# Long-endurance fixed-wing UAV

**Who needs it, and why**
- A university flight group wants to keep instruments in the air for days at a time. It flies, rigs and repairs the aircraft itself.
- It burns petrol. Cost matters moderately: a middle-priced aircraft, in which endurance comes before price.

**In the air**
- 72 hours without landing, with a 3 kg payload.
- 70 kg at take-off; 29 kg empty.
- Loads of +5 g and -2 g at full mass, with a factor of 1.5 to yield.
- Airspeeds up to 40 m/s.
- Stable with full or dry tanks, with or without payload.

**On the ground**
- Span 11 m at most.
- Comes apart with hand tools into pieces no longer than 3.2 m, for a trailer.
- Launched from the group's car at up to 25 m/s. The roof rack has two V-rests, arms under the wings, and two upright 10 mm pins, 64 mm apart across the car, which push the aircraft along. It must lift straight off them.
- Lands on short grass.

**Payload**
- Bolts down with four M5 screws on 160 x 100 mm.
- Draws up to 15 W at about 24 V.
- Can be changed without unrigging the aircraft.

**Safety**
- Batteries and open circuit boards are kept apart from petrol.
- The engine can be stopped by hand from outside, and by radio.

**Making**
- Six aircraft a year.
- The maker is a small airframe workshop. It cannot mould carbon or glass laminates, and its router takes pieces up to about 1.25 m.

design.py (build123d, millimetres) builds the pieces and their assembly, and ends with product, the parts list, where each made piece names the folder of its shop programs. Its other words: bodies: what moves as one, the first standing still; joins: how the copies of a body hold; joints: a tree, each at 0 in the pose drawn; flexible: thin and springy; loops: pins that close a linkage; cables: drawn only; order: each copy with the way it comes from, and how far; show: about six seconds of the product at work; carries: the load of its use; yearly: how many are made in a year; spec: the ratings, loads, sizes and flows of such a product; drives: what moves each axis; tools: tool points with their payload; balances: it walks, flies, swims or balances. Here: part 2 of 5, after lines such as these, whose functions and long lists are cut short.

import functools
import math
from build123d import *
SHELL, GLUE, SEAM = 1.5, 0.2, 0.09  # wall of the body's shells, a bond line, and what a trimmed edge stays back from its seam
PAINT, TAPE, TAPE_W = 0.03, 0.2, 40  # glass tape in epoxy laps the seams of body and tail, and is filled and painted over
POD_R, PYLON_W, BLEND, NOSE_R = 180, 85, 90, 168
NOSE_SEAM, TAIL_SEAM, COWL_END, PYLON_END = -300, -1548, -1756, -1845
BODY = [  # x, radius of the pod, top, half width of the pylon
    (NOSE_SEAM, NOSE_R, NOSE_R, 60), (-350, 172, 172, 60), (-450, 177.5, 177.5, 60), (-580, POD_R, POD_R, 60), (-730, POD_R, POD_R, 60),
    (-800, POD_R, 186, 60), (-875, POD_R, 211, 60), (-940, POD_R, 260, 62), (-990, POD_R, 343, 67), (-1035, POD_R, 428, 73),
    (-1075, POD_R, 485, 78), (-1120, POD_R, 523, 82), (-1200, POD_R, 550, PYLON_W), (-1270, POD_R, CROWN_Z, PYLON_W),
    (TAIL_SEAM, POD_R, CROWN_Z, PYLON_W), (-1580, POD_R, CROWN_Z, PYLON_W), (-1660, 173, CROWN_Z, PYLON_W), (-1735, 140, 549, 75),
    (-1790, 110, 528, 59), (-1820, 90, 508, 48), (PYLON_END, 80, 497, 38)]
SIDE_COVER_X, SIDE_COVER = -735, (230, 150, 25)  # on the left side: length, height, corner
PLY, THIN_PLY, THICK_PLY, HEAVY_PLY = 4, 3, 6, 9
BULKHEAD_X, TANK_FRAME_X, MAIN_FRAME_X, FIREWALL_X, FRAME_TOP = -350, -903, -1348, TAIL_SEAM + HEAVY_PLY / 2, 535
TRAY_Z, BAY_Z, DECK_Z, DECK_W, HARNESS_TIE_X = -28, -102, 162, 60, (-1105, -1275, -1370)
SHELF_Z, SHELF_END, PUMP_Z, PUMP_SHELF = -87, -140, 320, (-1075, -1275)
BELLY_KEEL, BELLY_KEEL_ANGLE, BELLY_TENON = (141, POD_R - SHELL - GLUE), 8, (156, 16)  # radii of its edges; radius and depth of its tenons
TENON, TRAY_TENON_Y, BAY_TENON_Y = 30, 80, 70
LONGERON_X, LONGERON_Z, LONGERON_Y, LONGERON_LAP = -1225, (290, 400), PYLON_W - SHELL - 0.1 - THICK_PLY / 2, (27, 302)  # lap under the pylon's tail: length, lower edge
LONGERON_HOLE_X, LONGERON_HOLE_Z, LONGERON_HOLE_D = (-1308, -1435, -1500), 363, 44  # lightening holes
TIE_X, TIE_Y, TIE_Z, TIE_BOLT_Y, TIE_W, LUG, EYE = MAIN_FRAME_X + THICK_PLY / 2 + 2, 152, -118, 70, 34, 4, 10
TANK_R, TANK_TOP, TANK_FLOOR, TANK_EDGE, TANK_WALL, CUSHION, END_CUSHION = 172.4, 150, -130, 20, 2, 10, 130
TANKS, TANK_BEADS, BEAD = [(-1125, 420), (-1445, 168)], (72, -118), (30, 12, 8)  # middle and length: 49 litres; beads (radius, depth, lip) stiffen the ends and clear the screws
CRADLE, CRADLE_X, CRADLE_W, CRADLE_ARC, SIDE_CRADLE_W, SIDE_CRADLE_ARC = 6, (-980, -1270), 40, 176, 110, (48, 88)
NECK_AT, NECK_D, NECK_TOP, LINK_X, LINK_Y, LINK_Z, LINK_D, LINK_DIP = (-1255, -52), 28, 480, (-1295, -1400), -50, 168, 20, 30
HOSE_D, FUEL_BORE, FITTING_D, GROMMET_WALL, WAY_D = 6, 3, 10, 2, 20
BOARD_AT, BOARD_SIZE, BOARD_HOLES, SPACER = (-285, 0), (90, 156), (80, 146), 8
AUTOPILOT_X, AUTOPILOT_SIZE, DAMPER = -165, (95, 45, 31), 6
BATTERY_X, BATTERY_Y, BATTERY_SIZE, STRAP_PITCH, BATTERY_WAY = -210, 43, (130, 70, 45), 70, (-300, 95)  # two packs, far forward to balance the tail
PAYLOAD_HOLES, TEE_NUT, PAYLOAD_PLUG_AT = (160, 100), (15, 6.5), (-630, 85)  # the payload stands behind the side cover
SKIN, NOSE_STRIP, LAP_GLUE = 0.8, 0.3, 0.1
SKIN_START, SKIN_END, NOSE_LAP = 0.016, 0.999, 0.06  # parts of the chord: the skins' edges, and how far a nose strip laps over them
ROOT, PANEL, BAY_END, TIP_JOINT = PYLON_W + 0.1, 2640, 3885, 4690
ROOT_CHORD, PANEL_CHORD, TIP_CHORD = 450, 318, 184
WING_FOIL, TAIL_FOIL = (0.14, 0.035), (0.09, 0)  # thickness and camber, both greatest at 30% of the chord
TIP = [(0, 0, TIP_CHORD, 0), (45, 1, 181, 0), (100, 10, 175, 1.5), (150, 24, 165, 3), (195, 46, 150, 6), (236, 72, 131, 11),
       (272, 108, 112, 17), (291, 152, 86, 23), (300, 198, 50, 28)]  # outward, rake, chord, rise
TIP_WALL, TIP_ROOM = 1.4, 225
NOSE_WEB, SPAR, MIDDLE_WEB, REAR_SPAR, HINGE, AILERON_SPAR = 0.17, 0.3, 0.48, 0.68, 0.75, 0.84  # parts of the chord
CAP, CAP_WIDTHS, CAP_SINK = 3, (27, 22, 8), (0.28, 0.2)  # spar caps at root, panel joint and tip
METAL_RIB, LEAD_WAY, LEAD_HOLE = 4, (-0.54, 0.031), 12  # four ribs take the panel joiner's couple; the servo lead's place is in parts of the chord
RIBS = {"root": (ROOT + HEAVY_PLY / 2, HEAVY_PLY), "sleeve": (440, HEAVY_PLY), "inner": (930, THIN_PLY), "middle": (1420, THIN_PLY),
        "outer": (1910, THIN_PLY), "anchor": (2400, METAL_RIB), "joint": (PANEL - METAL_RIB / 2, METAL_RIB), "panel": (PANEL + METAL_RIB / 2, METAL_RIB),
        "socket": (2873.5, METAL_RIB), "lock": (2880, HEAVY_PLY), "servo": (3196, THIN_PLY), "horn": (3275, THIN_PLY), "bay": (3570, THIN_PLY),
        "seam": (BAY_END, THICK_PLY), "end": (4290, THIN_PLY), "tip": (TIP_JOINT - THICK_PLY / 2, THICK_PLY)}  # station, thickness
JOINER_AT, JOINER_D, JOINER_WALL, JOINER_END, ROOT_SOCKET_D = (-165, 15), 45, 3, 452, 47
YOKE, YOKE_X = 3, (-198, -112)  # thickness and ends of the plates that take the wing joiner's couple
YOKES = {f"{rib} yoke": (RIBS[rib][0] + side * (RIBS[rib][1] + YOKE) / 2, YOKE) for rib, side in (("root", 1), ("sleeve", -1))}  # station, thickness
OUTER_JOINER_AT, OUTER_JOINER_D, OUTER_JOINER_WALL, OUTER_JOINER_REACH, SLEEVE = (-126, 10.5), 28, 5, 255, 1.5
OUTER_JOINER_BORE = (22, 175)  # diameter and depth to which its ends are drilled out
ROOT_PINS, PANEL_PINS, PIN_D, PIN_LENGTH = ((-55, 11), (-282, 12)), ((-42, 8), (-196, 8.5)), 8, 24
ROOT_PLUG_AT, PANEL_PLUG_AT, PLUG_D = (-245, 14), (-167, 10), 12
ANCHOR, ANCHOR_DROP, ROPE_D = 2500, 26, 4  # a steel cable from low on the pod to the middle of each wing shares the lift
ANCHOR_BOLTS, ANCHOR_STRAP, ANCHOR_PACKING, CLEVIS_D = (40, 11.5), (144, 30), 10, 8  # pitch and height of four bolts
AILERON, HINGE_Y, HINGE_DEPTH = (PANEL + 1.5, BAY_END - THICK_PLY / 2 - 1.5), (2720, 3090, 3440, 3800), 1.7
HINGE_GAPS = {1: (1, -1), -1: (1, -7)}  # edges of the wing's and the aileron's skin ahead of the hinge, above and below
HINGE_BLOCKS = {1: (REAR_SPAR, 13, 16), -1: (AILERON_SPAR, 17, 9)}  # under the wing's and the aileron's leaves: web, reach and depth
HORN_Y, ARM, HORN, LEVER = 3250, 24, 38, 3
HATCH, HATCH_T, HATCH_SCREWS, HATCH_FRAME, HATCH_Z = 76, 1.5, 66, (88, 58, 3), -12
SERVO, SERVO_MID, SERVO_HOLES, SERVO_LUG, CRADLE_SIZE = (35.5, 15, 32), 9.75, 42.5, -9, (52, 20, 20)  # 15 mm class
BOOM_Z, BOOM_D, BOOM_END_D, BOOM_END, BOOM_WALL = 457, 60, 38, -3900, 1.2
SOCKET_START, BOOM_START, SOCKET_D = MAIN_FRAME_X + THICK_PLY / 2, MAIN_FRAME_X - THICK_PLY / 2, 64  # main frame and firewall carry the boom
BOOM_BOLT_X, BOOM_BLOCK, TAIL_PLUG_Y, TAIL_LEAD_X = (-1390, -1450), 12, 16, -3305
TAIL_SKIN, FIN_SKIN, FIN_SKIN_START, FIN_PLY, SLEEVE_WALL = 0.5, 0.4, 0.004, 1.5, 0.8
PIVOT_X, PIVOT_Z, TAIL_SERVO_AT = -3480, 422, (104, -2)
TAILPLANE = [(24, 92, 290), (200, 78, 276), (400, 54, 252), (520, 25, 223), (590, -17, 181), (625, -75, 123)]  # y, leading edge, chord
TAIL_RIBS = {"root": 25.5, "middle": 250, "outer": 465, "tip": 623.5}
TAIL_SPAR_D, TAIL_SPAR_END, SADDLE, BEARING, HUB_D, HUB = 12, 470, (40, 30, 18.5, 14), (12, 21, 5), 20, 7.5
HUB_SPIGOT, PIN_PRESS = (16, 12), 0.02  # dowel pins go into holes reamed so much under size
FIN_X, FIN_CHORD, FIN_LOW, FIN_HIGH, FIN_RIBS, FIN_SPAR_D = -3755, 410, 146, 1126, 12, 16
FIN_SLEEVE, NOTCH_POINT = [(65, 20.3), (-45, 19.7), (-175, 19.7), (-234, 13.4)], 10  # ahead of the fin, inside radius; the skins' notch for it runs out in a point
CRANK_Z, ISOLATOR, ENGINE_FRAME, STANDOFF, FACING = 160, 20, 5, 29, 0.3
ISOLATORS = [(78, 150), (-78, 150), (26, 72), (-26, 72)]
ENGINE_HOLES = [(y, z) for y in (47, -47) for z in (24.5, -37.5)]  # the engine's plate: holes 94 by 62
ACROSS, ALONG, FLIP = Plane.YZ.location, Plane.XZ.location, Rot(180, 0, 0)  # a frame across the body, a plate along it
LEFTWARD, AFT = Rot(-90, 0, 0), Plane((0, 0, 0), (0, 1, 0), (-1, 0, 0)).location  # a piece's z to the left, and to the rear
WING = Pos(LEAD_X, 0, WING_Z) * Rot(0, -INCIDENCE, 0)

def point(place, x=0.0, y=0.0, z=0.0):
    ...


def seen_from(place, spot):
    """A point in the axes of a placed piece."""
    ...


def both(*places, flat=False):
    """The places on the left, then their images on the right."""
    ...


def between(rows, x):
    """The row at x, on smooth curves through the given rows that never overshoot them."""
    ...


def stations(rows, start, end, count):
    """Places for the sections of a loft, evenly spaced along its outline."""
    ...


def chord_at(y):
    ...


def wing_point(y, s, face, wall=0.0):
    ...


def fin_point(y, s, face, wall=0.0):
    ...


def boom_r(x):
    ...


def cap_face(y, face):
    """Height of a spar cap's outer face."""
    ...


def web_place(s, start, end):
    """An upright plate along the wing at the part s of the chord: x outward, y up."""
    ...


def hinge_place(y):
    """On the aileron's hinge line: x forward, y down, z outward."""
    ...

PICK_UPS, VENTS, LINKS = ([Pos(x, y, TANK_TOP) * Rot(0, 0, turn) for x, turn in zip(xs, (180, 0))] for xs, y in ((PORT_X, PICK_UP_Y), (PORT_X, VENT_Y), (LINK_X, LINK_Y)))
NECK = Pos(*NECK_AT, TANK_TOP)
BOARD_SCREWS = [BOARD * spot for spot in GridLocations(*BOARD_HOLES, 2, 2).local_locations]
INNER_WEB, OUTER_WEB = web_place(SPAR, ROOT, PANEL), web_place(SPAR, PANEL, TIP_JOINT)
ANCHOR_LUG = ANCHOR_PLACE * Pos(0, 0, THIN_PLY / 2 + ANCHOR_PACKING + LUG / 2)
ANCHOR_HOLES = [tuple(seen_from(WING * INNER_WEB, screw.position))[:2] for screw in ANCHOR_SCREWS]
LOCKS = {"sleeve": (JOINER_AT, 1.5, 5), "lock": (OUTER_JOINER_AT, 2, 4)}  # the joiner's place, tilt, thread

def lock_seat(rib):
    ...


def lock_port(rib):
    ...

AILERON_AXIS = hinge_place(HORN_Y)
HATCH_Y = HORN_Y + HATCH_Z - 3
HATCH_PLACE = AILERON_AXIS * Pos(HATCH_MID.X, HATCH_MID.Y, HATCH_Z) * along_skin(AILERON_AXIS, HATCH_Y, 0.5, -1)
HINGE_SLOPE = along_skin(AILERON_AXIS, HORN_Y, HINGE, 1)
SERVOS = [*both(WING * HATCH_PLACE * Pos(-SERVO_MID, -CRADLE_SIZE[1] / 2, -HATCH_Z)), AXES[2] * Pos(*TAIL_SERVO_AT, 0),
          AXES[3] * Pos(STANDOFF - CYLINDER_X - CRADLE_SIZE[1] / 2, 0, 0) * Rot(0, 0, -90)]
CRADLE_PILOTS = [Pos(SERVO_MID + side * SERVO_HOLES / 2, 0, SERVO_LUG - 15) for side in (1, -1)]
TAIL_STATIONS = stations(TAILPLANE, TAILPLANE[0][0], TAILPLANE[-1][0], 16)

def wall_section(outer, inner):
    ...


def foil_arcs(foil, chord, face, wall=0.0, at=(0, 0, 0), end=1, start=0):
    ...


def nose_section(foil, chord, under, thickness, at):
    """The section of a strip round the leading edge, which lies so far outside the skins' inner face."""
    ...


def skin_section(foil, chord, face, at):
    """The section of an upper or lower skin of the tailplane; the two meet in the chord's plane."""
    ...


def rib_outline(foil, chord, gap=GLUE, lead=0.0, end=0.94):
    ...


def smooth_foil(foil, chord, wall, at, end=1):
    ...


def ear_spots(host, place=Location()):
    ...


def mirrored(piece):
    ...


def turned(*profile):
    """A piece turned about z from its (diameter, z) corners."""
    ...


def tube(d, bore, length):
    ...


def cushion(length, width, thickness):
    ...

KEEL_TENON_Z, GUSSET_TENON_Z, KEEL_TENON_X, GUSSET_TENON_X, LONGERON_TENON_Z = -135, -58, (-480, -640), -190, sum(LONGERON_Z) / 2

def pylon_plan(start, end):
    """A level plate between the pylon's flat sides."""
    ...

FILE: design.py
def make_pump_shelf():
    # Under the top cover, so that header tank, filter and pump can be reached; its notch steadies the filler neck
    front, rear = PUMP_SHELF
    with BuildPart() as shelf:
        with BuildSketch():
            add(pylon_plan(front, rear))
            with Locations((rear, PYLON_W), (rear, -PYLON_W)):
                Rectangle(2 * (LONGERON_X + 1 - rear), 2 * (PYLON_W - LONGERON_Y) + THICK_PLY + GLUE, mode=Mode.SUBTRACT)
            with Locations((NECK_AT[0] - NECK_D, NECK_AT[1])):
                SlotCenterToCenter(2 * NECK_D, NECK_D + GLUE, mode=Mode.SUBTRACT)
            with Locations((-1150, -56)):
                SlotOverall(120, 26, mode=Mode.SUBTRACT)
            with Locations((-1212, 0)):
                SlotOverall(90, 36, mode=Mode.SUBTRACT)
            with Locations(*ear_spots("pump shelf")):
                Circle(1.7, mode=Mode.SUBTRACT)
        extrude(amount=THIN_PLY / 2, both=True)
    return shelf.part


def make_longeron():
    rear = TAIL_SEAM + HEAVY_PLY
    with BuildPart() as longeron:
        with BuildSketch() as plan:
            with Locations(((LONGERON_X + rear) / 2, LONGERON_TENON_Z)):
                Rectangle(LONGERON_X - rear, LONGERON_Z[1] - LONGERON_Z[0])
            fillet(plan.vertices().group_by(Axis.X)[-1], 25)
            with Locations((rear, LONGERON_LAP[1])):
                Rectangle(HEAVY_PLY + LONGERON_LAP[0], LONGERON_Z[1] - LONGERON_LAP[1], align=(Align.MAX, Align.MIN))
            for spot, d in ((JOINER_AT, ROOT_SOCKET_D + GLUE), (ROOT_PLUG_AT, PLUG_D + GLUE), *((pin, PIN_D + GLUE) for pin in ROOT_PINS)):
                with Locations(tuple(point(WING, spot[0], 0, spot[1]))[::2]):
                    Circle(d / 2, mode=Mode.SUBTRACT)
            with Locations(*((x, LONGERON_HOLE_Z) for x in LONGERON_HOLE_X)):
                Circle(LONGERON_HOLE_D / 2, mode=Mode.SUBTRACT)
        extrude(amount=THICK_PLY / 2, both=True)
    return longeron.part


def make_avionics_tray():
    rear = BULKHEAD_X + PLY / 2
    with BuildPart() as tray:
        with BuildSketch() as plan:
            Polygon((rear, -115), (-190, -115), (-100, -65), (-100, 65), (-190, 115), (rear, 115), align=None)
            fillet([v for v in plan.vertices() if v.X > rear + 1], 20)
            with Locations((BULKHEAD_X, TRAY_TENON_Y), (BULKHEAD_X, -TRAY_TENON_Y)):
                Rectangle(PLY, TENON)
            with Locations((GUSSET_TENON_X, 0)):
                Rectangle(TENON + GLUE, PLY + GLUE, mode=Mode.SUBTRACT)
            with Locations(BATTERY_WAY, (BATTERY_WAY[0], -BATTERY_WAY[1])):
                Circle(8, mode=Mode.SUBTRACT)
            with Locations((BOARD_AT[0], 36), (BOARD_AT[0], -36)):
                RectangleRounded(70, 50, 10, mode=Mode.SUBTRACT)
            with Locations(*ear_spots("tray"), *(tuple(screw.position)[:2] for screw in BOARD_SCREWS)):
                Circle(1.7, mode=Mode.SUBTRACT)
        extrude(amount=PLY / 2, both=True)
    return tray.part


def make_tray_gusset():
    # The web between the tray and the battery shelf
    rear, top, foot = BULKHEAD_X + PLY / 2, TRAY_Z - PLY / 2, SHELF_Z + PLY / 2
    with BuildPart() as gusset:
        with BuildSketch():
            Polygon((rear, top), (rear, foot), (SHELF_END, foot), (SHELF_END + 20, top), align=None)
            with Locations((BULKHEAD_X, GUSSET_TENON_Z)):
                Rectangle(PLY, TENON)
            with Locations((GUSSET_TENON_X, TRAY_Z), (BATTERY_X, SHELF_Z)):
                Rectangle(TENON, PLY)
            with Locations(((rear + SHELF_END) / 2 + 8, (top + foot) / 2)), GridLocations(48, 0, 4, 1):
                Circle(16, mode=Mode.SUBTRACT)
        extrude(amount=PLY / 2, both=True)
    return gusset.part


BATTERIES = both(Pos(BATTERY_X, BATTERY_Y, SHELF_Z + PLY / 2))
STRAPS = [pack * Pos(end * STRAP_PITCH / 2, 0, 0) for pack in BATTERIES for end in (1, -1)]


def make_battery_shelf():
    rear, half = BULKHEAD_X + PLY / 2, BATTERY_Y + BATTERY_SIZE[1] / 2
    with BuildPart() as shelf:
        with BuildSketch() as plan:
            with Locations(((rear + SHELF_END) / 2, 0)):
                Rectangle(SHELF_END - rear, 2 * half)
            fillet(plan.vertices().group_by(Axis.X)[-1], 15)
            with Locations((BULKHEAD_X, BATTERY_Y - 10), (BULKHEAD_X, 10 - BATTERY_Y)):
                Rectangle(PLY, TENON)
            with Locations((BATTERY_X, 0)):
                Rectangle(TENON + GLUE, PLY + GLUE, mode=Mode.SUBTRACT)
                with GridLocations(STRAP_PITCH, 2 * BATTERY_Y - BATTERY_SIZE[1] - 4, 2, 2):
                    SlotOverall(26, 4, mode=Mode.SUBTRACT)
            with Locations((BATTERY_X - 25, 0)), GridLocations(0, 2 * BATTERY_Y, 1, 2):
                SlotOverall(150, 36, mode=Mode.SUBTRACT)
        extrude(amount=PLY / 2, both=True)
    return shelf.part


PAYLOAD_NUTS = [Pos(SIDE_COVER_X, 0, BAY_Z - PLY / 2) * spot for spot in GridLocations(*PAYLOAD_HOLES, 2, 2).local_locations]
BAY_WINDOW = (-485, 66, 220, 100)  # middle, length and width


def make_bay_floor():
    with BuildPart() as floor:
        with BuildSketch():
            with Locations(((BULKHEAD_X + TANK_FRAME_X) / 2, 0)):
                Rectangle(BULKHEAD_X - TANK_FRAME_X - PLY, 264)
                with GridLocations(BULKHEAD_X - TANK_FRAME_X, 2 * BAY_TENON_Y, 2, 2):
                    Rectangle(PLY, TENON)
            with Locations(*((x, 0) for x in KEEL_TENON_X)):
                Rectangle(TENON + GLUE, PLY + GLUE, mode=Mode.SUBTRACT)
            with Locations(BAY_WINDOW[:2], (BAY_WINDOW[0], -BAY_WINDOW[1])):
                RectangleRounded(*BAY_WINDOW[2:], 25, mode=Mode.SUBTRACT)
            with Locations(*(tuple(nut.position)[:2] for nut in PAYLOAD_NUTS)):
                Circle((TEE_NUT[1] + GLUE) / 2, mode=Mode.SUBTRACT)
            with Locations(PAYLOAD_PLUG_AT):
                Circle((PLUG_D + GLUE) / 2, mode=Mode.SUBTRACT)
        extrude(amount=PLY / 2, both=True)
    return floor.part


def make_keel():
    front, rear, top = BULKHEAD_X - PLY / 2, TANK_FRAME_X + PLY / 2, BAY_Z - PLY / 2
    with BuildPart() as keel:
        with BuildSketch():
            with BuildLine():
                belly = Spline(*((x, SHELL + GLUE - between(BODY, x)[0]) for x in (front + (rear - front) * k / 24 for k in range(25))))
                Polyline(belly @ 1, (rear, top), (front, top), belly @ 0)
            make_face()
            with Locations((BULKHEAD_X, KEEL_TENON_Z), (TANK_FRAME_X, KEEL_TENON_Z)):
                Rectangle(PLY, TENON)
            with Locations(*((x, BAY_Z) for x in KEEL_TENON_X)):
                Rectangle(TENON, PLY)
            with Locations((-700, -141)), GridLocations(80, 0, 5, 1):
                Circle(20, mode=Mode.SUBTRACT)
        extrude(amount=PLY / 2, both=True)
    return keel.part


def make_belly_keel():
    # Two of these take the rear pad's blow to the main frame and the firewall, clear of the tank: 30 MPa under 5 kN
    front, rear = MAIN_FRAME_X - THICK_PLY / 2, TAIL_SEAM + HEAVY_PLY
    with BuildPart() as keel:
        with BuildSketch():
            with Locations((rear, BELLY_KEEL[0])):
                Rectangle(front - rear, BELLY_KEEL[1] - BELLY_KEEL[0], align=(Align.MIN, Align.MIN))
            for x, thickness in ((MAIN_FRAME_X, THICK_PLY), (FIREWALL_X, HEAVY_PLY)):
                with Locations((x, BELLY_TENON[0])):
                    Rectangle(thickness, BELLY_TENON[1])
        extrude(amount=HEAVY_PLY / 2, both=True)
    return keel.part


def make_tank_deck():
    front, rear = TANK_FRAME_X - PLY / 2, TAIL_SEAM + HEAVY_PLY
    with BuildPart() as deck:
        with BuildSketch():
            with Locations(((front + rear) / 2, 0)):
                Rectangle(front - rear, DECK_W)
            with Locations((TANK_FRAME_X, 0)):
                Rectangle(PLY, TENON)
            with Locations((FIREWALL_X, 0)):
                Rectangle(HEAVY_PLY, TENON)
        extrude(amount=PLY / 2, both=True)
    return deck.part


def make_cable_tie_bar():
    # Its ends are the two lugs on the pod: the pull of one bracing cable goes straight to the other
    with BuildPart() as bar:
        with BuildSketch():
            half = [(TIE_Y, EYE), (TIE_BOLT_Y, TIE_W / 2), (-TIE_BOLT_Y, TIE_W / 2), (-TIE_Y, EYE)]
            Polygon(*half, *((-x, -y) for x, y in half), align=None)
            with GridLocations(2 * TIE_Y, 0, 2, 1):
                Circle(EYE)
                Circle(CLEVIS_D / 2, mode=Mode.SUBTRACT)
            with GridLocations(2 * TIE_BOLT_Y, 0, 2, 1):
                Circle(2.75, mode=Mode.SUBTRACT)
        extrude(amount=LUG / 2, both=True)
    return bar.part


def make_carry_through():
    return tube(ROOT_SOCKET_D, JOINER_D + GLUE, 2 * PYLON_W)


def make_boom_socket():
    with BuildPart() as socket:
        add(tube(SOCKET_D, BOOM_D + GLUE, SOCKET_START - PYLON_END))
        with Locations(*(Pos(0, 0, SOCKET_START - x) * LEFTWARD for x in BOOM_BOLT_X)):
            Hole(3.3)
    return socket.part


BOOM_BORE = BOOM_D - 2 * BOOM_WALL


def boom_disc(d, thickness):
    """A disc across the boom, with a hole for the tail lead or its plug."""
    with BuildPart() as disc:
        with BuildSketch():
            Circle(d / 2)
            with Locations((TAIL_PLUG_Y, 0)):
                Circle((PLUG_D + GLUE) / 2, mode=Mode.SUBTRACT)
        extrude(amount=thickness / 2, both=True)
    return disc.part


def make_boom_stop():
    # The boom is pushed home against this ring; the tail lead's socket is then screwed on through it, under the top cover
    with BuildPart() as ring:
        with BuildSketch():
            Circle(BOOM_D / 2)
            Circle(BOOM_D / 2 - 5, mode=Mode.SUBTRACT)
        extrude(amount=THICK_PLY / 2, both=True)
    return ring.part


def make_boom_cap():
    return boom_disc(BOOM_BORE - GLUE, THICK_PLY)


def make_boom_block():
    # Bonded into the boom at each bolt, so that the bolt clamps through solid wood
    with BuildPart() as block:
        add(boom_disc(BOOM_BORE - GLUE, BOOM_BLOCK))
        with Locations(LEFTWARD):
            Hole(3.3)
    return block.part


BOLT_SEAT, NUT_SEAT, BOLT_SADDLE = SOCKET_D / 2 + 4, SOCKET_D / 2 + 10, (24, 15)


def bolt_saddle(seat, bore):
    """A block that is bonded onto the boom's socket, with a flat so far from its axis."""
    with BuildPart() as saddle:
        with BuildSketch():
            with Locations((0, seat)):
                Rectangle(BOLT_SADDLE[0], seat - SOCKET_D / 2 + 4, align=(Align.CENTER, Align.MAX))
            Circle(SOCKET_D / 2 + 0.1, mode=Mode.SUBTRACT)
        extrude(amount=BOLT_SADDLE[1] / 2, both=True)
        with Locations(LEFTWARD):
            Hole(bore / 2, seat + 1)
    return saddle.part


def make_bolt_saddle():
    return bolt_saddle(BOLT_SEAT, 6.6)


def make_nut_saddle():
    return bolt_saddle(NUT_SEAT, 6)  # M6


# ================================================================ fuel tanks: built in when the pod is bonded; their fittings are grouped under the top cover
def tank_body(k, inset):
    length, (bead, depth, lip) = TANKS[k][1], BEAD
    with BuildPart() as body:
        with BuildSketch(Plane.YZ) as section:
            with Locations(Rot(0, 0, 90)):
                Circle(TANK_R - inset)
            with Locations((0, TANK_TOP - inset + 50), *[(0, TANK_FLOOR + inset - 50)] * k):  # the rear tank's floor clears the belly keels
                Rectangle(400, 100, mode=Mode.SUBTRACT)
            fillet([corner for corner in section.vertices() if abs(corner.X) > 1], 1.5 * TANK_EDGE - inset)
        extrude(amount=length / 2 - inset, both=True)
        fillet([edge for end in body.faces().filter_by(Axis.X) for edge in end.edges()], TANK_EDGE - inset)
        with Locations(*((side * (length / 2 + bead - depth), 0, z) for side in (1, -1) for z in TANK_BEADS)):
            Cylinder(bead + inset, 2 * TANK_R, rotation=(90, 0, 0), mode=Mode.SUBTRACT)
        fillet(body.edges(Select.NEW), lip - inset)
    return body.part


def tank_ports(k):
    """Place and diameter of each grommet's hole."""
    fittings = [(PICK_UPS[k], FITTING_D), (VENTS[k], FITTING_D), (LINKS[k], LINK_D), *[(NECK, NECK_D)] * (1 - k)]
    return [(Pos(-TANKS[k][0], 0, 0) * place, shank + 2 * GROMMET_WALL) for place, shank in fittings]


def fuel_tank(k):
    with BuildPart() as tank:
        add(tank_body(k, 0))
        add(tank_body(k, TANK_WALL), mode=Mode.SUBTRACT)
        for place, d in tank_ports(k):
            with Locations(place):
                Hole(d / 2, 8)
    return tank.part


def make_front_tank():
    return fuel_tank(0)


def make_rear_tank():
    return fuel_tank(1)


def tank_cradle(width, arc):
    with BuildPart() as cradle:
        with BuildSketch():
            with Locations((0, -TANK_R - CRADLE / 2)):
                Rectangle(width, CRADLE)
        revolve(axis=Axis.X, revolution_arc=arc)
    return cradle.part


def make_tank_cradle():
    return tank_cradle(CRADLE_W, CRADLE_ARC)


def make_side_cradle():
    return tank_cradle(SIDE_CRADLE_W, SIDE_CRADLE_ARC[1] - SIDE_CRADLE_ARC[0])


def make_tank_cushion():
    return cushion(120, DECK_W, CUSHION)


def make_end_cushion():
    return cushion(END_CUSHION, END_CUSHION, CUSHION)


def make_autopilot_damper():
    return cushion(*AUTOPILOT_SIZE[:2], DAMPER)


def make_power_board():
    with BuildPart() as board:
        with BuildSketch():
            RectangleRounded(*BOARD_SIZE, 3)
            with GridLocations(*BOARD_HOLES, 2, 2):
                Circle(1.6, mode=Mode.SUBTRACT)
        extrude(amount=1.6)
    return board.part


# They make a torsion box of 4600 N m2 at the root and 1600 at the panel joint: the ailerons would not reverse under 65 m/s
def wing_skin(start, end, face):
    with BuildPart() as skin:
        loft([wall_section(*(Wire(foil_arcs(WING_FOIL, chord_at(y), face, wall, (0, y, 0), SKIN_END, SKIN_START)) for wall in (SKIN, 0)))
              for y in (start + SEAM, end - SEAM)], ruled=True)
    return skin.part


NOSE_STRIPS = {"root": (ROOT, RIBS["middle"][0]), "inner": (RIBS["middle"][0], PANEL), "outer": (PANEL, BAY_END), "end": (BAY_END, TIP_JOINT)}


@functools.cache
def nose_strip(name):
    # Bonded over the front edges of both skins, two to a panel and butted on a rib: it closes the torsion box and takes the knocks
    start, end = NOSE_STRIPS[name]
    with BuildPart() as strip:
        loft([nose_section(WING_FOIL, chord_at(y), SKIN + LAP_GLUE, NOSE_STRIP, (0, y, 0)) for y in (start + SEAM, end - SEAM)], ruled=True)
    return strip.part


def hinge_cut(ahead):
    """An upright plane along the aileron's hinge, so far ahead of it, that faces forward."""
    return Plane(point(AILERON_AXIS, ahead), z_dir=Plane(AILERON_AXIS).x_dir)


def in_plan(place):
    """A place of the aileron's linkage, laid into the chord's plane and turned with the hinge."""
    return Plane((place.position.X, place.position.Y, 0), Plane(AILERON_AXIS).x_dir, (0, 0, 1)).location


def hatch_window():
    with BuildSketch(in_plan(HATCH_PLACE)) as window:
        RectangleRounded(HATCH + 1, HATCH + 1, 6.5)
    return window.sketch


def horn_slot():
    with BuildSketch(in_plan(AILERON_AXIS * Pos(-9, 0, 1.5 * LEVER))) as slot:
        SlotOverall(30, LEVER + 1.5)
    return slot.sketch


ANCHOR_HOLE = (tuple(seen_from(WING, ANCHOR_LUG.position))[:2], 25)

@functools.cache
def make_left_inner_upper_skin():
    return wing_skin(ROOT, PANEL, 1)


@functools.cache
def make_left_inner_lower_skin():
    with BuildPart() as skin:
        add(wing_skin(ROOT, PANEL, -1))
        with Locations(ANCHOR_HOLE[0]):
            Hole(ANCHOR_HOLE[1] / 2, 30)
        with Locations(lock_seat("sleeve")):
            Hole(lock_port("sleeve") / 2, 4)
    return skin.part


AILERON_BAY = BAY_END - RIBS["seam"][1] / 2


def outer_skin(face):
    """The outer panel's skin, cut back for the aileron."""
    cut = hinge_cut(HINGE_GAPS[face][0])
    edge = [(cut.origin.X - (y - cut.origin.Y) * cut.z_dir.Y / cut.z_dir.X, y) for y in (PANEL - 1, AILERON_BAY)]
    with BuildPart() as skin:
        add(wing_skin(PANEL, TIP_JOINT, face))
        with BuildSketch():
            Polygon(*edge, *((-ROOT_CHORD, y) for _, y in edge[::-1]), align=None)
        extrude(amount=50, both=True, mode=Mode.SUBTRACT)
    return skin.part


@functools.cache
def make_left_outer_upper_skin():
    return outer_skin(1)


@functools.cache
def make_left_outer_lower_skin():
    with BuildPart() as skin:
        add(outer_skin(-1))
        extrude(hatch_window(), amount=30, both=True, mode=Mode.SUBTRACT)
        with Locations(lock_seat("lock")):
            Hole(lock_port("lock") / 2, 4)
    return skin.part


def make_left_root_nose_strip():
    return nose_strip("root")


def make_left_inner_nose_strip():
    return nose_strip("inner")


def make_left_outer_nose_strip():
    return nose_strip("outer")


def make_left_end_nose_strip():
    return nose_strip("end")


@functools.cache
def make_left_aileron_upper_skin():
    with BuildPart() as skin:
        add(wing_skin(*AILERON, 1))
        split(bisect_by=hinge_cut(HINGE_GAPS[1][1]), keep=Keep.BOTTOM)
    return skin.part


@functools.cache
def make_left_aileron_lower_skin():
    with BuildPart() as skin:
        add(wing_skin(*AILERON, -1))
        split(bisect_by=hinge_cut(HINGE_GAPS[-1][1]), keep=Keep.BOTTOM)
        extrude(horn_slot(), amount=30, both=True, mode=Mode.SUBTRACT)
    return skin.part


def make_right_inner_upper_skin():
    return mirrored(make_left_inner_upper_skin())


def make_right_inner_lower_skin():
    return mirrored(make_left_inner_lower_skin())


def make_right_outer_upper_skin():
    return mirrored(make_left_outer_upper_skin())


def make_right_outer_lower_skin():
    return mirrored(make_left_outer_lower_skin())


def make_right_root_nose_strip():
    return mirrored(nose_strip("root"))


def make_right_inner_nose_strip():
    return mirrored(nose_strip("inner"))


def make_right_outer_nose_strip():
    return mirrored(nose_strip("outer"))


def make_right_end_nose_strip():
    return mirrored(nose_strip("end"))


def make_right_aileron_upper_skin():
    return mirrored(make_left_aileron_upper_skin())


def make_right_aileron_lower_skin():
    return mirrored(make_left_aileron_lower_skin())


def tip_section(y, wall, end):
    rake, chord, rise = between(TIP, y)
    return smooth_foil(WING_FOIL, chord, wall, (-rake, y, rise), end)


@functools.cache
def make_left_tip():
    with BuildPart() as tip:
        loft([tip_section(y, SKIN, 1) for y in sorted([HEAVY_PLY, *stations(TIP, 0, TIP[-1][0], 16)])])
        loft([tip_section(y, SKIN - TIP_WALL, 0.88) for y in sorted([HEAVY_PLY, *stations(TIP, -1, TIP_ROOM, 12)])], mode=Mode.SUBTRACT)
    return tip.part


def make_right_tip():
    return mirrored(make_left_tip())


def make_tip_spigot():
    rake, chord, _ = between(TIP, HEAVY_PLY)
    with BuildPart() as spigot:
        with BuildSketch():
            add(rib_outline(WING_FOIL, chord - 1.5, TIP_WALL - SKIN + GLUE / 2, -rake - 0.9, 0.87))
            with Locations((-0.36 * chord, 0.033 * chord)):
                SlotOverall(0.45 * chord, 0.05 * chord, mode=Mode.SUBTRACT)
        extrude(amount=HEAVY_PLY / 2, both=True)
    return spigot.part


def cap_width(y):
    inner = y <= PANEL
    start, end = (ROOT, PANEL) if inner else (PANEL, TIP_JOINT)
    wide, narrow = CAP_WIDTHS[:2] if inner else CAP_WIDTHS[1:]
    return wide + (narrow - wide) * (y - start) / (end - start)


def spar_cap(start, end):
    with BuildPart() as cap:
        with BuildSketch():
            Polygon((0.4, -cap_width(start) / 2), (end - start - 0.4, -cap_width(end) / 2), (end - start - 0.4, cap_width(end) / 2), (0.4, cap_width(start) / 2), align=None)
        extrude(amount=CAP / 2, both=True)
    return cap.part


def make_inner_spar_cap():
    return spar_cap(ROOT, PANEL)


def make_outer_spar_cap():
    return spar_cap(PANEL, TIP_JOINT)


def web_edge(y, s, face):
    """Height of a web's upper or lower edge: the main web stands between the caps, the others between the skins."""
    return cap_face(y, face) - face * (CAP + 0.1) if s == SPAR else wing_point(y, s + math.copysign(THIN_PLY / 2, s - SPAR) / chord_at(y), face).Z - face * 0.1


def web_middle(y, s):
    return (web_edge(y, s, 1) + web_edge(y, s, -1)) / 2


def web(s, start, end, ribs, holes=()):
    """A spar's web, halved from above for the ribs (station, thickness)."""
    run = lambda y: seen_from(web_place(s, start, end), (-s * chord_at(y), y, 0)).X
    with BuildPart() as plate:
        with BuildSketch():
            Polygon(*((run(y), web_edge(y, s, face)) for y, face in ((start + 0.3, -1), (end - 0.3, -1), (end - 0.3, 1), (start + 0.3, 1))), align=None)
            for y, thickness in ribs:
                if start < y < end:
                    with Locations((run(y), web_middle(y, s))):
                        Rectangle(thickness + 0.5, 40, align=(Align.CENTER, Align.MIN), mode=Mode.SUBTRACT)
            for spot in holes:
                with Locations(spot):
                    Circle(2.75, mode=Mode.SUBTRACT)
        extrude(amount=THIN_PLY / 2, both=True)
    return plate.part


def make_inner_main_web():
    return web(SPAR, ROOT, PANEL, (RIBS | YOKES).values(), ANCHOR_HOLES)


def make_outer_main_web():
    return web(SPAR, PANEL, TIP_JOINT, RIBS.values())


def make_inner_rear_web():
    return web(REAR_SPAR, ROOT, PANEL, RIBS.values())


def make_outer_rear_web():
    return web(REAR_SPAR, PANEL, TIP_JOINT, RIBS.values())


def rib_face(name, side):
    """The inner (-1) or outer (1) face of a rib or yoke."""
    y, thickness = (RIBS | YOKES)[name]
    return y + side * thickness / 2


# Webs of rigid foam tie the two skins together every sixth of the chord, so that neither buckles under 5 g; a joiner relieves the bays that it passes
FOAM_WEBS = {"Inner nose web": (NOSE_WEB, rib_face("root", 1), rib_face("anchor", -1)), "Inner middle web": (MIDDLE_WEB, rib_face("root", 1), rib_face("anchor", -1)),
             "Outer nose web": (NOSE_WEB, rib_face("lock", 1), rib_face("seam", -1)), "Lock middle web": (MIDDLE_WEB, rib_face("lock", 1), rib_face("servo", -1) - 2),
             "Bay middle web": (MIDDLE_WEB, rib_face("horn", 1) + 6, rib_face("seam", -1))}  # part of the chord, inner and outer end


def make_inner_nose_web():
    return web(*FOAM_WEBS["Inner nose web"], RIBS.values())


def make_inner_middle_web():
    return web(*FOAM_WEBS["Inner middle web"], RIBS.values())


def make_outer_nose_web():
    return web(*FOAM_WEBS["Outer nose web"], RIBS.values())


def make_lock_middle_web():
    return web(*FOAM_WEBS["Lock middle web"], RIBS.values())


def make_bay_middle_web():
    return web(*FOAM_WEBS["Bay middle web"], RIBS.values())


def doubler(place, first, second, thickness, holes=(), gaps=(LAP_GLUE, LAP_GLUE)):
    """A plate on the main web, from cap to cap between the two ribs or yokes that a joiner bears on; its bonded ends take their load."""
    start, end = rib_face(first, 1) + gaps[0], rib_face(second, -1) - gaps[1]
    with BuildPart() as plate:
        with BuildSketch():
            Polygon(*((seen_from(place, (-SPAR * chord_at(y), y, 0)).X, web_edge(y, SPAR, face)) for y, face in ((start, -1), (end, -1), (end, 1), (start, 1))), align=None)
            for spot in holes:
                with Locations(spot):
                    Circle(2.75, mode=Mode.SUBTRACT)
        extrude(amount=thickness / 2, both=True)
    return plate.part


def make_root_doubler():
    # Its ends are bonded to the yokes; the spar's sweep opens the bond line at the outer one
    return doubler(INNER_WEB, *YOKES, HEAVY_PLY, gaps=(GLUE, 0))


def make_anchor_doubler():
    return doubler(INNER_WEB, "anchor", "joint", THICK_PLY, ANCHOR_HOLES, gaps=(0, GLUE))


def make_anchor_packing():
    # Brings the lug ahead of the lower cap
    return doubler(INNER_WEB, "anchor", "joint", ANCHOR_PACKING, ANCHOR_HOLES, gaps=(GLUE, 0))


def make_panel_doubler():
    return doubler(OUTER_WEB, "panel", "socket", THICK_PLY)


def halving(y, s, thickness):
    """The slot from below by which a rib sits on a web."""
    with BuildSketch() as slot:
        with Locations((-s * chord_at(y), web_middle(y, s) + 0.1)):
            Rectangle(THIN_PLY + GLUE + 0.06 * thickness, 60, align=(Align.CENTER, Align.MAX))
    return slot.sketch


def cap_notches(y, thickness):
    with BuildSketch() as notches:
        with Locations(*((-SPAR * chord_at(y), web_edge(y + thickness / 2, SPAR, face) + face * 10) for face in (1, -1))):
            Rectangle(cap_width(y) + 0.6, 20)
    return notches.sketch


PANEL_SOCKET_D = OUTER_JOINER_D + 2 * SLEEVE
SLEEVE_HOLE, OUTER_SLEEVE_HOLE = (JOINER_AT, ROOT_SOCKET_D + GLUE), (OUTER_JOINER_AT, PANEL_SOCKET_D + GLUE)
JOINT_HOLES = [OUTER_SLEEVE_HOLE, (PANEL_PLUG_AT, PLUG_D + GLUE), *((pin, PIN_D + GLUE) for pin in PANEL_PINS)]
RIB_HOLES = {"root": [SLEEVE_HOLE, (ROOT_PLUG_AT, PLUG_D + GLUE), *((pin, PIN_D + GLUE) for pin in ROOT_PINS)],
             "sleeve": [SLEEVE_HOLE], "anchor": [OUTER_SLEEVE_HOLE], "joint": JOINT_HOLES, "panel": JOINT_HOLES, "socket": [OUTER_SLEEVE_HOLE], "lock": [OUTER_SLEEVE_HOLE]}
GROMMET_RIBS = ("anchor", "socket")
LIGHTENING = {"root": (0.74, 0.81), "sleeve": (0.74, 0.81), "anchor": (0.21, 0.62, 0.74, 0.81), "joint": (0.21,), "panel": (0.21,), "socket": (0.21, 0.62)}  # holes, at parts of the chord
LIGHTENING_D = 0.65  # of the section's depth there


def lead_way(y):
    return tuple(part * chord_at(y) for part in LEAD_WAY)


def lock_in_rib(name):
    return ALONG.inverse() * Pos(0, -RIBS[name][0], 0) * lock_seat(name)


def wing_rib(name):
    y, thickness = RIBS[name]
    outer = y + thickness / 2
    chord, webs = chord_at(outer), [s for s, start, end in FOAM_WEBS.values() if start < y < end]
    with BuildPart() as rib:
        with BuildSketch():
            add(rib_outline(WING_FOIL, chord, end=HINGE - 0.02 if PANEL < y < AILERON[1] else 0.94))
            add(cap_notches(y, thickness), mode=Mode.SUBTRACT)
            add([halving(y, s, thickness) for s in (SPAR, REAR_SPAR, *webs)], mode=Mode.SUBTRACT)
            for spot, d in RIB_HOLES.get(name, ()):
                with Locations(spot):
                    Circle(d / 2, mode=Mode.SUBTRACT)
            for s in LIGHTENING.get(name, ()):
                top, foot = (wing_point(outer, s, face).Z for face in (1, -1))
                with Locations((-s * chord, (top + foot) / 2)):
                    Circle(round(LIGHTENING_D * (top - foot)) / 2, mode=Mode.SUBTRACT)
            if name in ("servo", "horn"):  # these two carry the hatch frame
                a, b = (point(HATCH_PLACE, x, -HATCH_FRAME[2] - 0.1, y - HATCH_Y) for x in (HATCH_FRAME[0] / 2 + 6, -HATCH_FRAME[0] / 2 - 0.5))
                Polygon((a.X, a.Z), (b.X, b.Z), (b.X, b.Z - 10), (a.X, a.Z - 10), align=None, mode=Mode.SUBTRACT)
            if name not in ("root", "joint", "panel"):
                with Locations((-0.1 * chord, 0.02 * chord)):
                    Circle(0.03 * chord, mode=Mode.SUBTRACT)
                short = name in RIB_HOLES or MIDDLE_WEB in webs
                with Locations(lead_way(y) if short else (-0.5 * chord, 0.032 * chord)):  # the servo lead's way
                    if name in GROMMET_RIBS:
                        Circle(LEAD_HOLE / 2, mode=Mode.SUBTRACT)
                    else:
                        SlotOverall((0.07 if short else 0.24) * chord, 0.056 * chord, mode=Mode.SUBTRACT)
                if short and name not in RIB_HOLES:
                    with Locations((-0.395 * chord, 0.034 * chord)):
                        Circle(0.042 * chord, mode=Mode.SUBTRACT)
        extrude(amount=thickness / 2, both=True)
        if name in LOCKS:
            with Locations(lock_in_rib(name)):
                Hole(LOCKS[name][2] / 2 + 0.25, 18)
    return rib.part


def make_root_rib():
    return wing_rib("root")


def make_sleeve_rib():
    return wing_rib("sleeve")


def make_inner_rib():
    return wing_rib("inner")


def make_middle_rib():
    return wing_rib("middle")


def make_outer_rib():
    return wing_rib("outer")


def make_anchor_rib():
    return wing_rib("anchor")


def make_joint_rib():
    return wing_rib("joint")


def make_panel_rib():
    return wing_rib("panel")


def make_socket_rib():
    return wing_rib("socket")


def make_lock_rib():
    return wing_rib("lock")


def make_servo_rib():
    return wing_rib("servo")


def make_horn_rib():
    return wing_rib("horn")


def make_bay_rib():
    return wing_rib("bay")


def make_seam_rib():
    return wing_rib("seam")


def make_end_rib():
    return wing_rib("end")


def make_tip_rib():
    return wing_rib("tip")


def yoke(name):
    # Bonded to its plywood rib, halved onto the main web and let in between the caps: it takes the wing joiner's force to the spar
    y, thickness = YOKES[name]
    with BuildPart() as plate:
        with BuildSketch():
            add(rib_outline(WING_FOIL, chord_at(rib_face(name, 1))))
            with Locations((sum(YOKE_X) / 2, JOINER_AT[1])):
                Rectangle(YOKE_X[1] - YOKE_X[0], 2 * ROOT_SOCKET_D, mode=Mode.INTERSECT)
            add([cap_notches(y, thickness), halving(y, SPAR, thickness)], mode=Mode.SUBTRACT)
            with Locations(JOINER_AT):
                Circle(SLEEVE_HOLE[1] / 2, mode=Mode.SUBTRACT)
        extrude(amount=thickness / 2, both=True)
    return plate.part


def make_root_yoke():
    return yoke("root yoke")


def make_sleeve_yoke():
    return yoke("sleeve yoke")


def lock_hole(rib, d, start):
    """Where a rib's lock screw enters a tube of the diameter d, which runs outward along z from the station start."""
    return Pos(d / 2, 0, RIBS[rib][0] - start) * Rot(0, 90, 0)


def locked_tube(d, bore, length, hole, *places):
    with BuildPart() as piece:
        add(tube(d, bore, length))
        with Locations(*places):
            Hole(hole / 2, 8)
    return piece.part


JOINER_HOLES = [lock_hole("sleeve", JOINER_D, -JOINER_END), lock_hole("sleeve", JOINER_D, 2 * RIBS["sleeve"][0] - JOINER_END)]


def make_wing_joiner():
    return locked_tube(JOINER_D, JOINER_D - 2 * JOINER_WALL, 2 * JOINER_END, 5, *JOINER_HOLES)  # M5


def make_root_socket():
    return locked_tube(ROOT_SOCKET_D, JOINER_D + GLUE, JOINER_END - ROOT + 0.5 + PLY, 5.5, lock_hole("sleeve", ROOT_SOCKET_D, ROOT))


def make_socket_cap():
    # Shuts a root socket, so that the joiner stays in the middle
    with BuildPart() as cap:
        Cylinder(JOINER_D / 2, PLY)
    return cap.part


OUTER_JOINER_ENDS = [FLIP, Pos(0, 0, 2 * OUTER_JOINER_REACH)]


def make_panel_joiner():
    # The full wall stays in the middle, where the moment is greatest
    d, depth = OUTER_JOINER_BORE
    drilled = turned((0, 0), (d, 0), (d, -depth), (0, -depth - 0.3 * d))
    with BuildPart() as joiner:
        add(locked_tube(OUTER_JOINER_D, OUTER_JOINER_D - 2 * OUTER_JOINER_WALL, 2 * OUTER_JOINER_REACH, 4, lock_hole("lock", OUTER_JOINER_D, PANEL - OUTER_JOINER_REACH)))  # M4
        with Locations(*OUTER_JOINER_ENDS):
            add(drilled, mode=Mode.SUBTRACT)
    return joiner.part


def make_joint_socket():
    return tube(PANEL_SOCKET_D, OUTER_JOINER_D + GLUE, OUTER_JOINER_REACH)


def make_panel_socket():
    return locked_tube(PANEL_SOCKET_D, OUTER_JOINER_D + GLUE, OUTER_JOINER_REACH, 4.5, lock_hole("lock", PANEL_SOCKET_D, PANEL))


PIN_PROFILE = [(0, -2), (14, -2), (14, 0), (PIN_D, 0), (PIN_D, PIN_LENGTH - 1), (PIN_D - 2, PIN_LENGTH), (0, PIN_LENGTH)]


def make_incidence_pin():
    return turned(*PIN_PROFILE)


def make_wing_lug():
    # Takes 6.7 kN from the cable at 5 g; its neck passes through the hole in the skin
    foot, neck = ANCHOR_BOLTS[1] - ANCHOR_STRAP[1] / 2, EYE + 3
    with BuildPart() as lug:
        with BuildSketch() as plan:
            with Locations((0, ANCHOR_BOLTS[1])):
                RectangleRounded(*ANCHOR_STRAP, 8)
            Polygon((neck, foot), (-neck, foot), (-EYE, -ANCHOR_DROP), (EYE, -ANCHOR_DROP), align=None)
            fillet([v for v in plan.vertices() if abs(abs(v.X) - neck) < 0.01], 8)
            with Locations((0, -ANCHOR_DROP)):
                Circle(EYE)
                Circle(CLEVIS_D / 2, mode=Mode.SUBTRACT)
            with Locations((0, ANCHOR_BOLTS[1])), GridLocations(ANCHOR_BOLTS[0], 0, 4, 1):
                Circle(2.75, mode=Mode.SUBTRACT)
        extrude(amount=LUG / 2, both=True)
    return lug.part


FORK, CLEVIS_GROOVE = 14, (6, -14.2, 0.8)  # the groove is for a DIN 6799 clip: diameter, place, width
CLEVIS_PROFILE = [(0, 2), (12, 2), (12, 0), (CLEVIS_D - 0.08, 0), (CLEVIS_D - 0.08, -17), (CLEVIS_D - 1.08, -17.5), (0, -17.5)]


def make_clevis_pin():
    with BuildPart() as pin:
        add(turned(*CLEVIS_PROFILE))
        with Locations((0, 0, CLEVIS_GROOVE[1] - CLEVIS_GROOVE[2])):
            add(tube(CLEVIS_D + 2, CLEVIS_GROOVE[0], CLEVIS_GROOVE[2]), mode=Mode.SUBTRACT)
    return pin.part


# ================================================================ ailerons and their linkage
AILERON_RIBS = [(AILERON[0] + THIN_PLY / 2 + 0.5, THIN_PLY), (AILERON[1] - THIN_PLY / 2 - 0.5, THIN_PLY)]
HORN_STATION = point(AILERON_AXIS, (HINGE - AILERON_SPAR) * chord_at(HORN_Y), 0, 1.5 * LEVER).Y


def make_aileron_spar():
    return web(AILERON_SPAR, *AILERON, [*AILERON_RIBS, (HORN_STATION, LEVER)])


def aileron_rib(y, thickness):
    chord = chord_at(y + thickness / 2)
    with BuildPart() as rib:
        with BuildSketch():
            add(rib_outline(WING_FOIL, chord))
            with Locations((-HINGE * chord - 7, 0)):
                Rectangle(2 * chord, 100, align=(Align.MIN, Align.CENTER), mode=Mode.SUBTRACT)
            add(halving(y, AILERON_SPAR, thickness), mode=Mode.SUBTRACT)
        extrude(amount=thickness / 2, both=True)
    return rib.part


def make_inner_aileron_rib():
    return aileron_rib(*AILERON_RIBS[0])


def make_outer_aileron_rib():
    return aileron_rib(*AILERON_RIBS[1])


def make_aileron_horn():
    spot = lambda s, face: tuple(seen_from(AILERON_AXIS, wing_point(HORN_STATION, s, face, -GLUE)))[:2]
    parts, spar = (0.78, 0.82, 0.86, 0.9, 0.94), seen_from(AILERON_AXIS, (-AILERON_SPAR * chord_at(HORN_STATION), HORN_STATION, web_middle(HORN_STATION, AILERON_SPAR)))
    with BuildPart() as horn:
        with BuildSketch():
            Polygon(*(spot(s, 1) for s in parts[::-1]), spot(0.78, -1), (4.2, HORN - 2.7), (-4, HORN + 3), *(spot(s, -1) for s in parts[1:]), align=None)
            with Locations((0, HORN)):
                Circle(5.2)
                Circle(1.5, mode=Mode.SUBTRACT)  # M3
            with Locations((spar.X, spar.Y - 0.1)):
                Rectangle(THIN_PLY + 0.5, 12, align=(Align.CENTER, Align.MIN), mode=Mode.SUBTRACT)
        extrude(amount=LEVER / 2, both=True)
    return horn.part


def hinge_block(side):
    """A bracket on the wing's rear web (side 1) or the aileron's spar (-1) that carries a hinge leaf; x along the skin, y down."""
    _, reach, depth = HINGE_BLOCKS[side]
    with BuildPart() as block:
        with BuildSketch():
            Polygon(*[(0, 0), tuple(seen_from(HINGE_SLOPE, (0, depth, 0)))[:2], (-side * reach, 3), (-side * reach, 0)][::side], align=None)
        extrude(amount=HEAVY_PLY / 2, both=True)
    return block.part


def hinge_block_places(side):
    def place(y):
        face = seen_from(hinge_place(y), (-HINGE_BLOCKS[side][0] * chord_at(y), y, 0)).X - side * (THIN_PLY / 2 + 0.1)
        under = point(HINGE_SLOPE, 0, -0.6)
        return WING * hinge_place(y) * HINGE_SLOPE * Pos((face - under.X) / Plane(HINGE_SLOPE).x_dir.X, -0.6, 0)
    return both(*map(place, HINGE_Y), flat=True)


def make_wing_hinge_block():
    return hinge_block(1)


def make_aileron_hinge_block():
    return hinge_block(-1)


def make_hatch_frame():
    with BuildPart() as frame:
        with BuildSketch():
            RectangleRounded(HATCH_FRAME[0], HATCH_FRAME[0], 8)
            RectangleRounded(HATCH_FRAME[1], HATCH_FRAME[1], 6, mode=Mode.SUBTRACT)
            with GridLocations(HATCH_SCREWS, HATCH_SCREWS, 2, 2):
                Circle(1.5, mode=Mode.SUBTRACT)  # M3
        extrude(amount=HATCH_FRAME[2] / 2, both=True)
    return frame.part


def make_servo_hatch():
    with BuildPart() as hatch:
        with BuildSketch():
            RectangleRounded(HATCH, HATCH, 6)
            with GridLocations(HATCH_SCREWS, HATCH_SCREWS, 2, 2):
                Circle(1.7, mode=Mode.SUBTRACT)
            with Locations(*((pilot.position.X - SERVO_MID, HATCH_Z - pilot.position.Z) for pilot in CRADLE_PILOTS)):
                Circle(1.6, mode=Mode.SUBTRACT)
            with Locations((-SERVO_MID, HATCH_Z - 1.5 * LEVER)):
                SlotOverall(34, LEVER + 2, mode=Mode.SUBTRACT)  # the servo's arm
        extrude(amount=HATCH_T / 2, both=True)
    return hatch.part


LUG_SCREWS = [Pos(SERVO_MID + side * SERVO_HOLES / 2, 0, SERVO_LUG) for side in (1, -1)]


def servo_ring(above=0.0):
    """A collar round a servo's case, under its lugs."""
    with BuildPart() as ring:
        with BuildSketch(Plane.XY.offset(SERVO_LUG)):
            with Locations((SERVO_MID, -above / 2)):
                RectangleRounded(CRADLE_SIZE[0] + 2, CRADLE_SIZE[1] + above, 2)
            with Locations((SERVO_MID, 0)):
                Rectangle(SERVO[0] + 0.5, SERVO[1] + 0.5, mode=Mode.SUBTRACT)
        extrude(amount=-CRADLE_SIZE[2])
        with Locations(*LUG_SCREWS):
            Hole(1.15, 10)
    return ring.part


def make_servo_cradle():
    with BuildPart() as cradle:
        add(servo_ring())
        with Locations(*(pilot * LEFTWARD for pilot in CRADLE_PILOTS)):
            Hole(1.15)
    return cradle.part


def make_tail_servo_cradle():
    boom = seen_from(SERVOS[2], (SERVOS[2].position.X, 0, BOOM_Z))
    with BuildPart() as cradle:
        add(servo_ring(4))
        with Locations(boom):
            Cylinder(boom_r(SERVOS[2].position.X + 37) + 0.05, 100, rotation=(0, 90, 0), mode=Mode.SUBTRACT)
    return cradle.part


SEAT_R = round(boom_r(PIVOT_X + SADDLE[0] / 2) + 0.1, 1)


def saddle_outline():
    length, _, top, r = SADDLE
    with BuildSketch() as outline:
        with BuildLine():
            foot = CenterArc((0, 0), r, 200, 140)
            Polyline(foot @ 1, (length / 2, top - 6), (length / 2, top), (-length / 2, top), (-length / 2, top - 6), foot @ 0)
        make_face()
    return outline.sketch


def make_saddle():
    length, width = SADDLE[:2]
    with BuildPart() as saddle:
        with BuildSketch(Plane.XZ):
            add(saddle_outline())
            Circle(BEARING[1] / 2, mode=Mode.SUBTRACT)  # H7, for two 6801 bearings
        extrude(amount=width / 2, both=True)
        with Locations((0, 0, BOOM_Z - PIVOT_Z)):
            Cylinder(SEAT_R, 2 * length, rotation=(0, 90, 0), mode=Mode.SUBTRACT)
    return saddle.part


SPACER_TUBE = (BEARING[1] - 0.06, 18, SADDLE[1] - 2 * BEARING[2])
HUB_NOSE, CROSS_PIN_Z = (14.5, 0.5), 4
CROSS_PIN = Pos(0, 0, CROSS_PIN_Z) * Rot(0, 90, 0)
SPAR_PINS = [Pos(0, 0, TAIL_SPAR_END + side * (SADDLE[1] / 2 + CROSS_PIN_Z)) * Rot(0, 90, 0) for side in (1, -1)]


def make_bearing_spacer():
    return tube(*SPACER_TUBE)


def spar_hub():
    """Bonded into a root rib: with its cross pin driven out, that half of the tailplane slides off the spar."""
    return turned((TAIL_SPAR_D, 0), (HUB_NOSE[0], 0), HUB_NOSE, (HUB_D, HUB_NOSE[1]), (HUB_D, HUB), (HUB_SPIGOT[0], HUB), HUB_SPIGOT, (TAIL_SPAR_D, HUB_SPIGOT[1]))


def make_spar_collar():
    with BuildPart() as collar:
        add(spar_hub())
        with Locations(CROSS_PIN):
            Hole((3 - PIN_PRESS) / 2)
    return collar.part


def lever_outline():
    with BuildSketch() as outline:
        with BuildLine():
            lean = math.degrees(math.asin((HUB_D / 2 - 5) / HORN))
            hub, eye = CenterArc((0, 0), HUB_D / 2, 180 - lean, 180 + 2 * lean), CenterArc((0, HORN), 5, lean, 180 - 2 * lean)
            Line(hub @ 1, eye @ 0)
            Line(eye @ 1, hub @ 0)
        make_face()
    return outline.sketch


def make_tail_lever():
    with BuildPart() as lever:
        add(spar_hub())
        extrude(Pos(0, 0, HUB - LEVER) * lever_outline(), amount=LEVER, dir=(0, 0, 1))
        Hole(TAIL_SPAR_D / 2)
        with Locations((0, HORN)):
            Hole(1.5)  # M3
        with Locations(CROSS_PIN):
            Hole((3 - PIN_PRESS) / 2)
    return lever.part


TAIL_SPAR_TUBE = (TAIL_SPAR_D - 0.05, TAIL_SPAR_D - 3, 2 * TAIL_SPAR_END)  # ground to slide through its bearings, with room for retaining compound


def make_tailplane_spar():
    with BuildPart() as spar:
        add(tube(*TAIL_SPAR_TUBE))
        with Locations(*SPAR_PINS):
            Hole(1.5)
    return spar.part


def chord_seam(face):
    """The plane at which one of a pair of skins is trimmed; it faces the skin."""
    return Plane((0, 0, face * SEAM), z_dir=(0, 0, face))


def tailplane_skin(face):
    with BuildPart() as skin:
        loft([skin_section(TAIL_FOIL, chord, face, (lead, y, 0)) for y in TAIL_STATIONS for lead, chord in [between(TAILPLANE, y)]])
        split(bisect_by=chord_seam(face), keep=Keep.TOP)
    return skin.part


def make_tailplane_skin_a():
    # Left upper, and turned over, right lower
    return tailplane_skin(1)


def make_tailplane_skin_b():
    # Left lower, and turned over, right upper
    return tailplane_skin(-1)


def make_tailplane_tape():
    with BuildPart() as tape:
        loft([nose_section(TAIL_FOIL, chord, TAIL_SKIN + LAP_GLUE, TAPE, (lead, y, 0)) for y in TAIL_STATIONS for lead, chord in [between(TAILPLANE, y)]])
    return tape.part


def tail_rib(name):
    lead, chord = between(TAILPLANE, TAIL_RIBS[name] + THIN_PLY / 2)
    with BuildPart() as rib:
        with BuildSketch():
            add(rib_outline(TAIL_FOIL, chord, lead=lead, end=0.9))
            if name != "tip":
                Circle(((HUB_SPIGOT[0] if name == "root" else TAIL_SPAR_D) + GLUE) / 2, mode=Mode.SUBTRACT)
            if name in ("middle", "outer"):
                with Locations((lead - 0.48 * chord, 0)):
                    SlotOverall(0.25 * chord, 0.03 * chord, mode=Mode.SUBTRACT)
        extrude(amount=THIN_PLY / 2, both=True)
    return rib.part


def make_tail_root_rib():
    return tail_rib("root")


def make_tail_middle_rib():
    return tail_rib("middle")


def make_tail_outer_rib():
    return tail_rib("outer")


def make_tail_tip_rib():
    return tail_rib("tip")


FIN_SPAN = (FIN_LOW - BOOM_Z, FIN_HIGH - BOOM_Z)


def sleeve_body(wall):
    line = [(x, r + wall) for x, r in FIN_SLEEVE]
    with BuildPart() as body:
        with BuildSketch():
            Polygon((line[0][0], 0), *line, (line[-1][0], 0), align=None)
        revolve(axis=Axis.X)
    return body.part


def make_fin_sleeve():
    # The fairing round the boom's end
    with BuildPart() as sleeve:
        add(sleeve_body(SLEEVE_WALL))
        add(sleeve_body(0), mode=Mode.SUBTRACT)
        with Locations(Pos(-SPAR * FIN_CHORD, 0, 0) * LEFTWARD):
            Hole((FIN_SPAR_D + GLUE) / 2)
    return sleeve.part


def sleeve_notch():
    """The edge of a skin's notch, a bond line off the sleeve: parts of the chord, and half heights."""
    def square(s):
        x, _, z = fin_point(0, s, 1)
        (x0, r0), (x1, r1) = next((a, b) for a, b in zip(FIN_SLEEVE, FIN_SLEEVE[1:]) if x >= b[0])
        return (r0 + (r1 - r0) * (x - x0) / (x1 - x0) + SLEEVE_WALL + GLUE) ** 2 - z * z
    return [(s, math.sqrt(square(s))) for s in (FIN_SKIN_START, *(k / 50 for k in range(1, 28)))]


def notch_outline():
    half = [(-s * FIN_CHORD, rise) for s, rise in sleeve_notch()]
    with BuildSketch() as notch:
        with BuildLine():
            edge = Spline(*half)
            Polyline(edge @ 0, (5, half[0][1]), (5, 0), ((edge @ 1).X - NOTCH_POINT, 0), edge @ 1)
        make_face()
        mirror(about=Plane.XZ)
    return notch.sketch


@functools.cache
def make_left_fin_skin():
    with BuildPart() as skin:
        extrude(wall_section(*(Wire(foil_arcs(TAIL_FOIL, FIN_CHORD, -1, wall, (0, FIN_SPAN[0], 0), SKIN_END, FIN_SKIN_START)) for wall in (FIN_SKIN, 0))),
                amount=FIN_HIGH - FIN_LOW, dir=(0, 1, 0))
        extrude(notch_outline(), amount=30, both=True, mode=Mode.SUBTRACT)
    return skin.part


def make_right_fin_skin():
    return mirrored(make_left_fin_skin())


def fin_tape(end):
    """Laid round the fin's leading edge on a fill of light putty, from the sleeve to one end."""
    start = math.copysign(FIN_SLEEVE[0][1] + SLEEVE_WALL, end)
    with BuildPart() as tape:
        extrude(nose_section(TAIL_FOIL, FIN_CHORD, FIN_SKIN + LAP_GLUE, TAPE, (0, start, 0)), amount=end - start, dir=(0, 1, 0))
    return tape.part


def make_lower_fin_tape():
    return fin_tape(FIN_SPAN[0])


def make_upper_fin_tape():
    return fin_tape(FIN_SPAN[1])


def fin_rib(pierced):
    with BuildPart() as rib:
        with BuildSketch():
            add(rib_outline(TAIL_FOIL, FIN_CHORD, end=0.95))
            if pierced:
                with Locations((-SPAR * FIN_CHORD, 0)):
                    Circle((FIN_SPAR_D + GLUE) / 2, mode=Mode.SUBTRACT)
                for x, length, width in ((-70, 60, 18), (-195, 90, 18), (-285, 60, 9)):
                    with Locations((x, 0)):
                        SlotOverall(length, width, mode=Mode.SUBTRACT)
        extrude(amount=(FIN_PLY if pierced else THIN_PLY) / 2, both=True)
    return rib.part


def make_fin_rib():
    return fin_rib(True)


def make_fin_cap():
    return fin_rib(False)


def make_fin_spar():
    return tube(FIN_SPAR_D, FIN_SPAR_D - 2, FIN_HIGH - FIN_LOW - 2 * THIN_PLY)

# ================================================================ engine mount and propeller drive
def make_engine_frame():
    half = [(60, 196), (90, 162), (90, 139), (79, 128), (79, 58)]
    with BuildPart() as frame:
        with BuildSketch() as plan:
            Polygon(*half[::-1], *((-y, z) for y, z in half), align=None)
            fillet(plan.vertices(), 8)
            with Locations((0, 196)):
                SlotOverall(160, 64, rotation=90, mode=Mode.SUBTRACT)
            with Locations((-56, 92)):
                Circle(13, mode=Mode.SUBTRACT)
            with Locations(*ISOLATORS):
                Circle(2.75, mode=Mode.SUBTRACT)
            with Locations(*(tuple((SERVOS[3] * pilot).position)[1:] for pilot in CRADLE_PILOTS)):
                Circle(1.75, mode=Mode.SUBTRACT)
            with Locations(*((y, CRANK_Z + z) for y, z in ENGINE_HOLES)):
                Circle(2.1, mode=Mode.SUBTRACT)
        extrude(amount=ENGINE_FRAME / 2, both=True)
    return frame.part
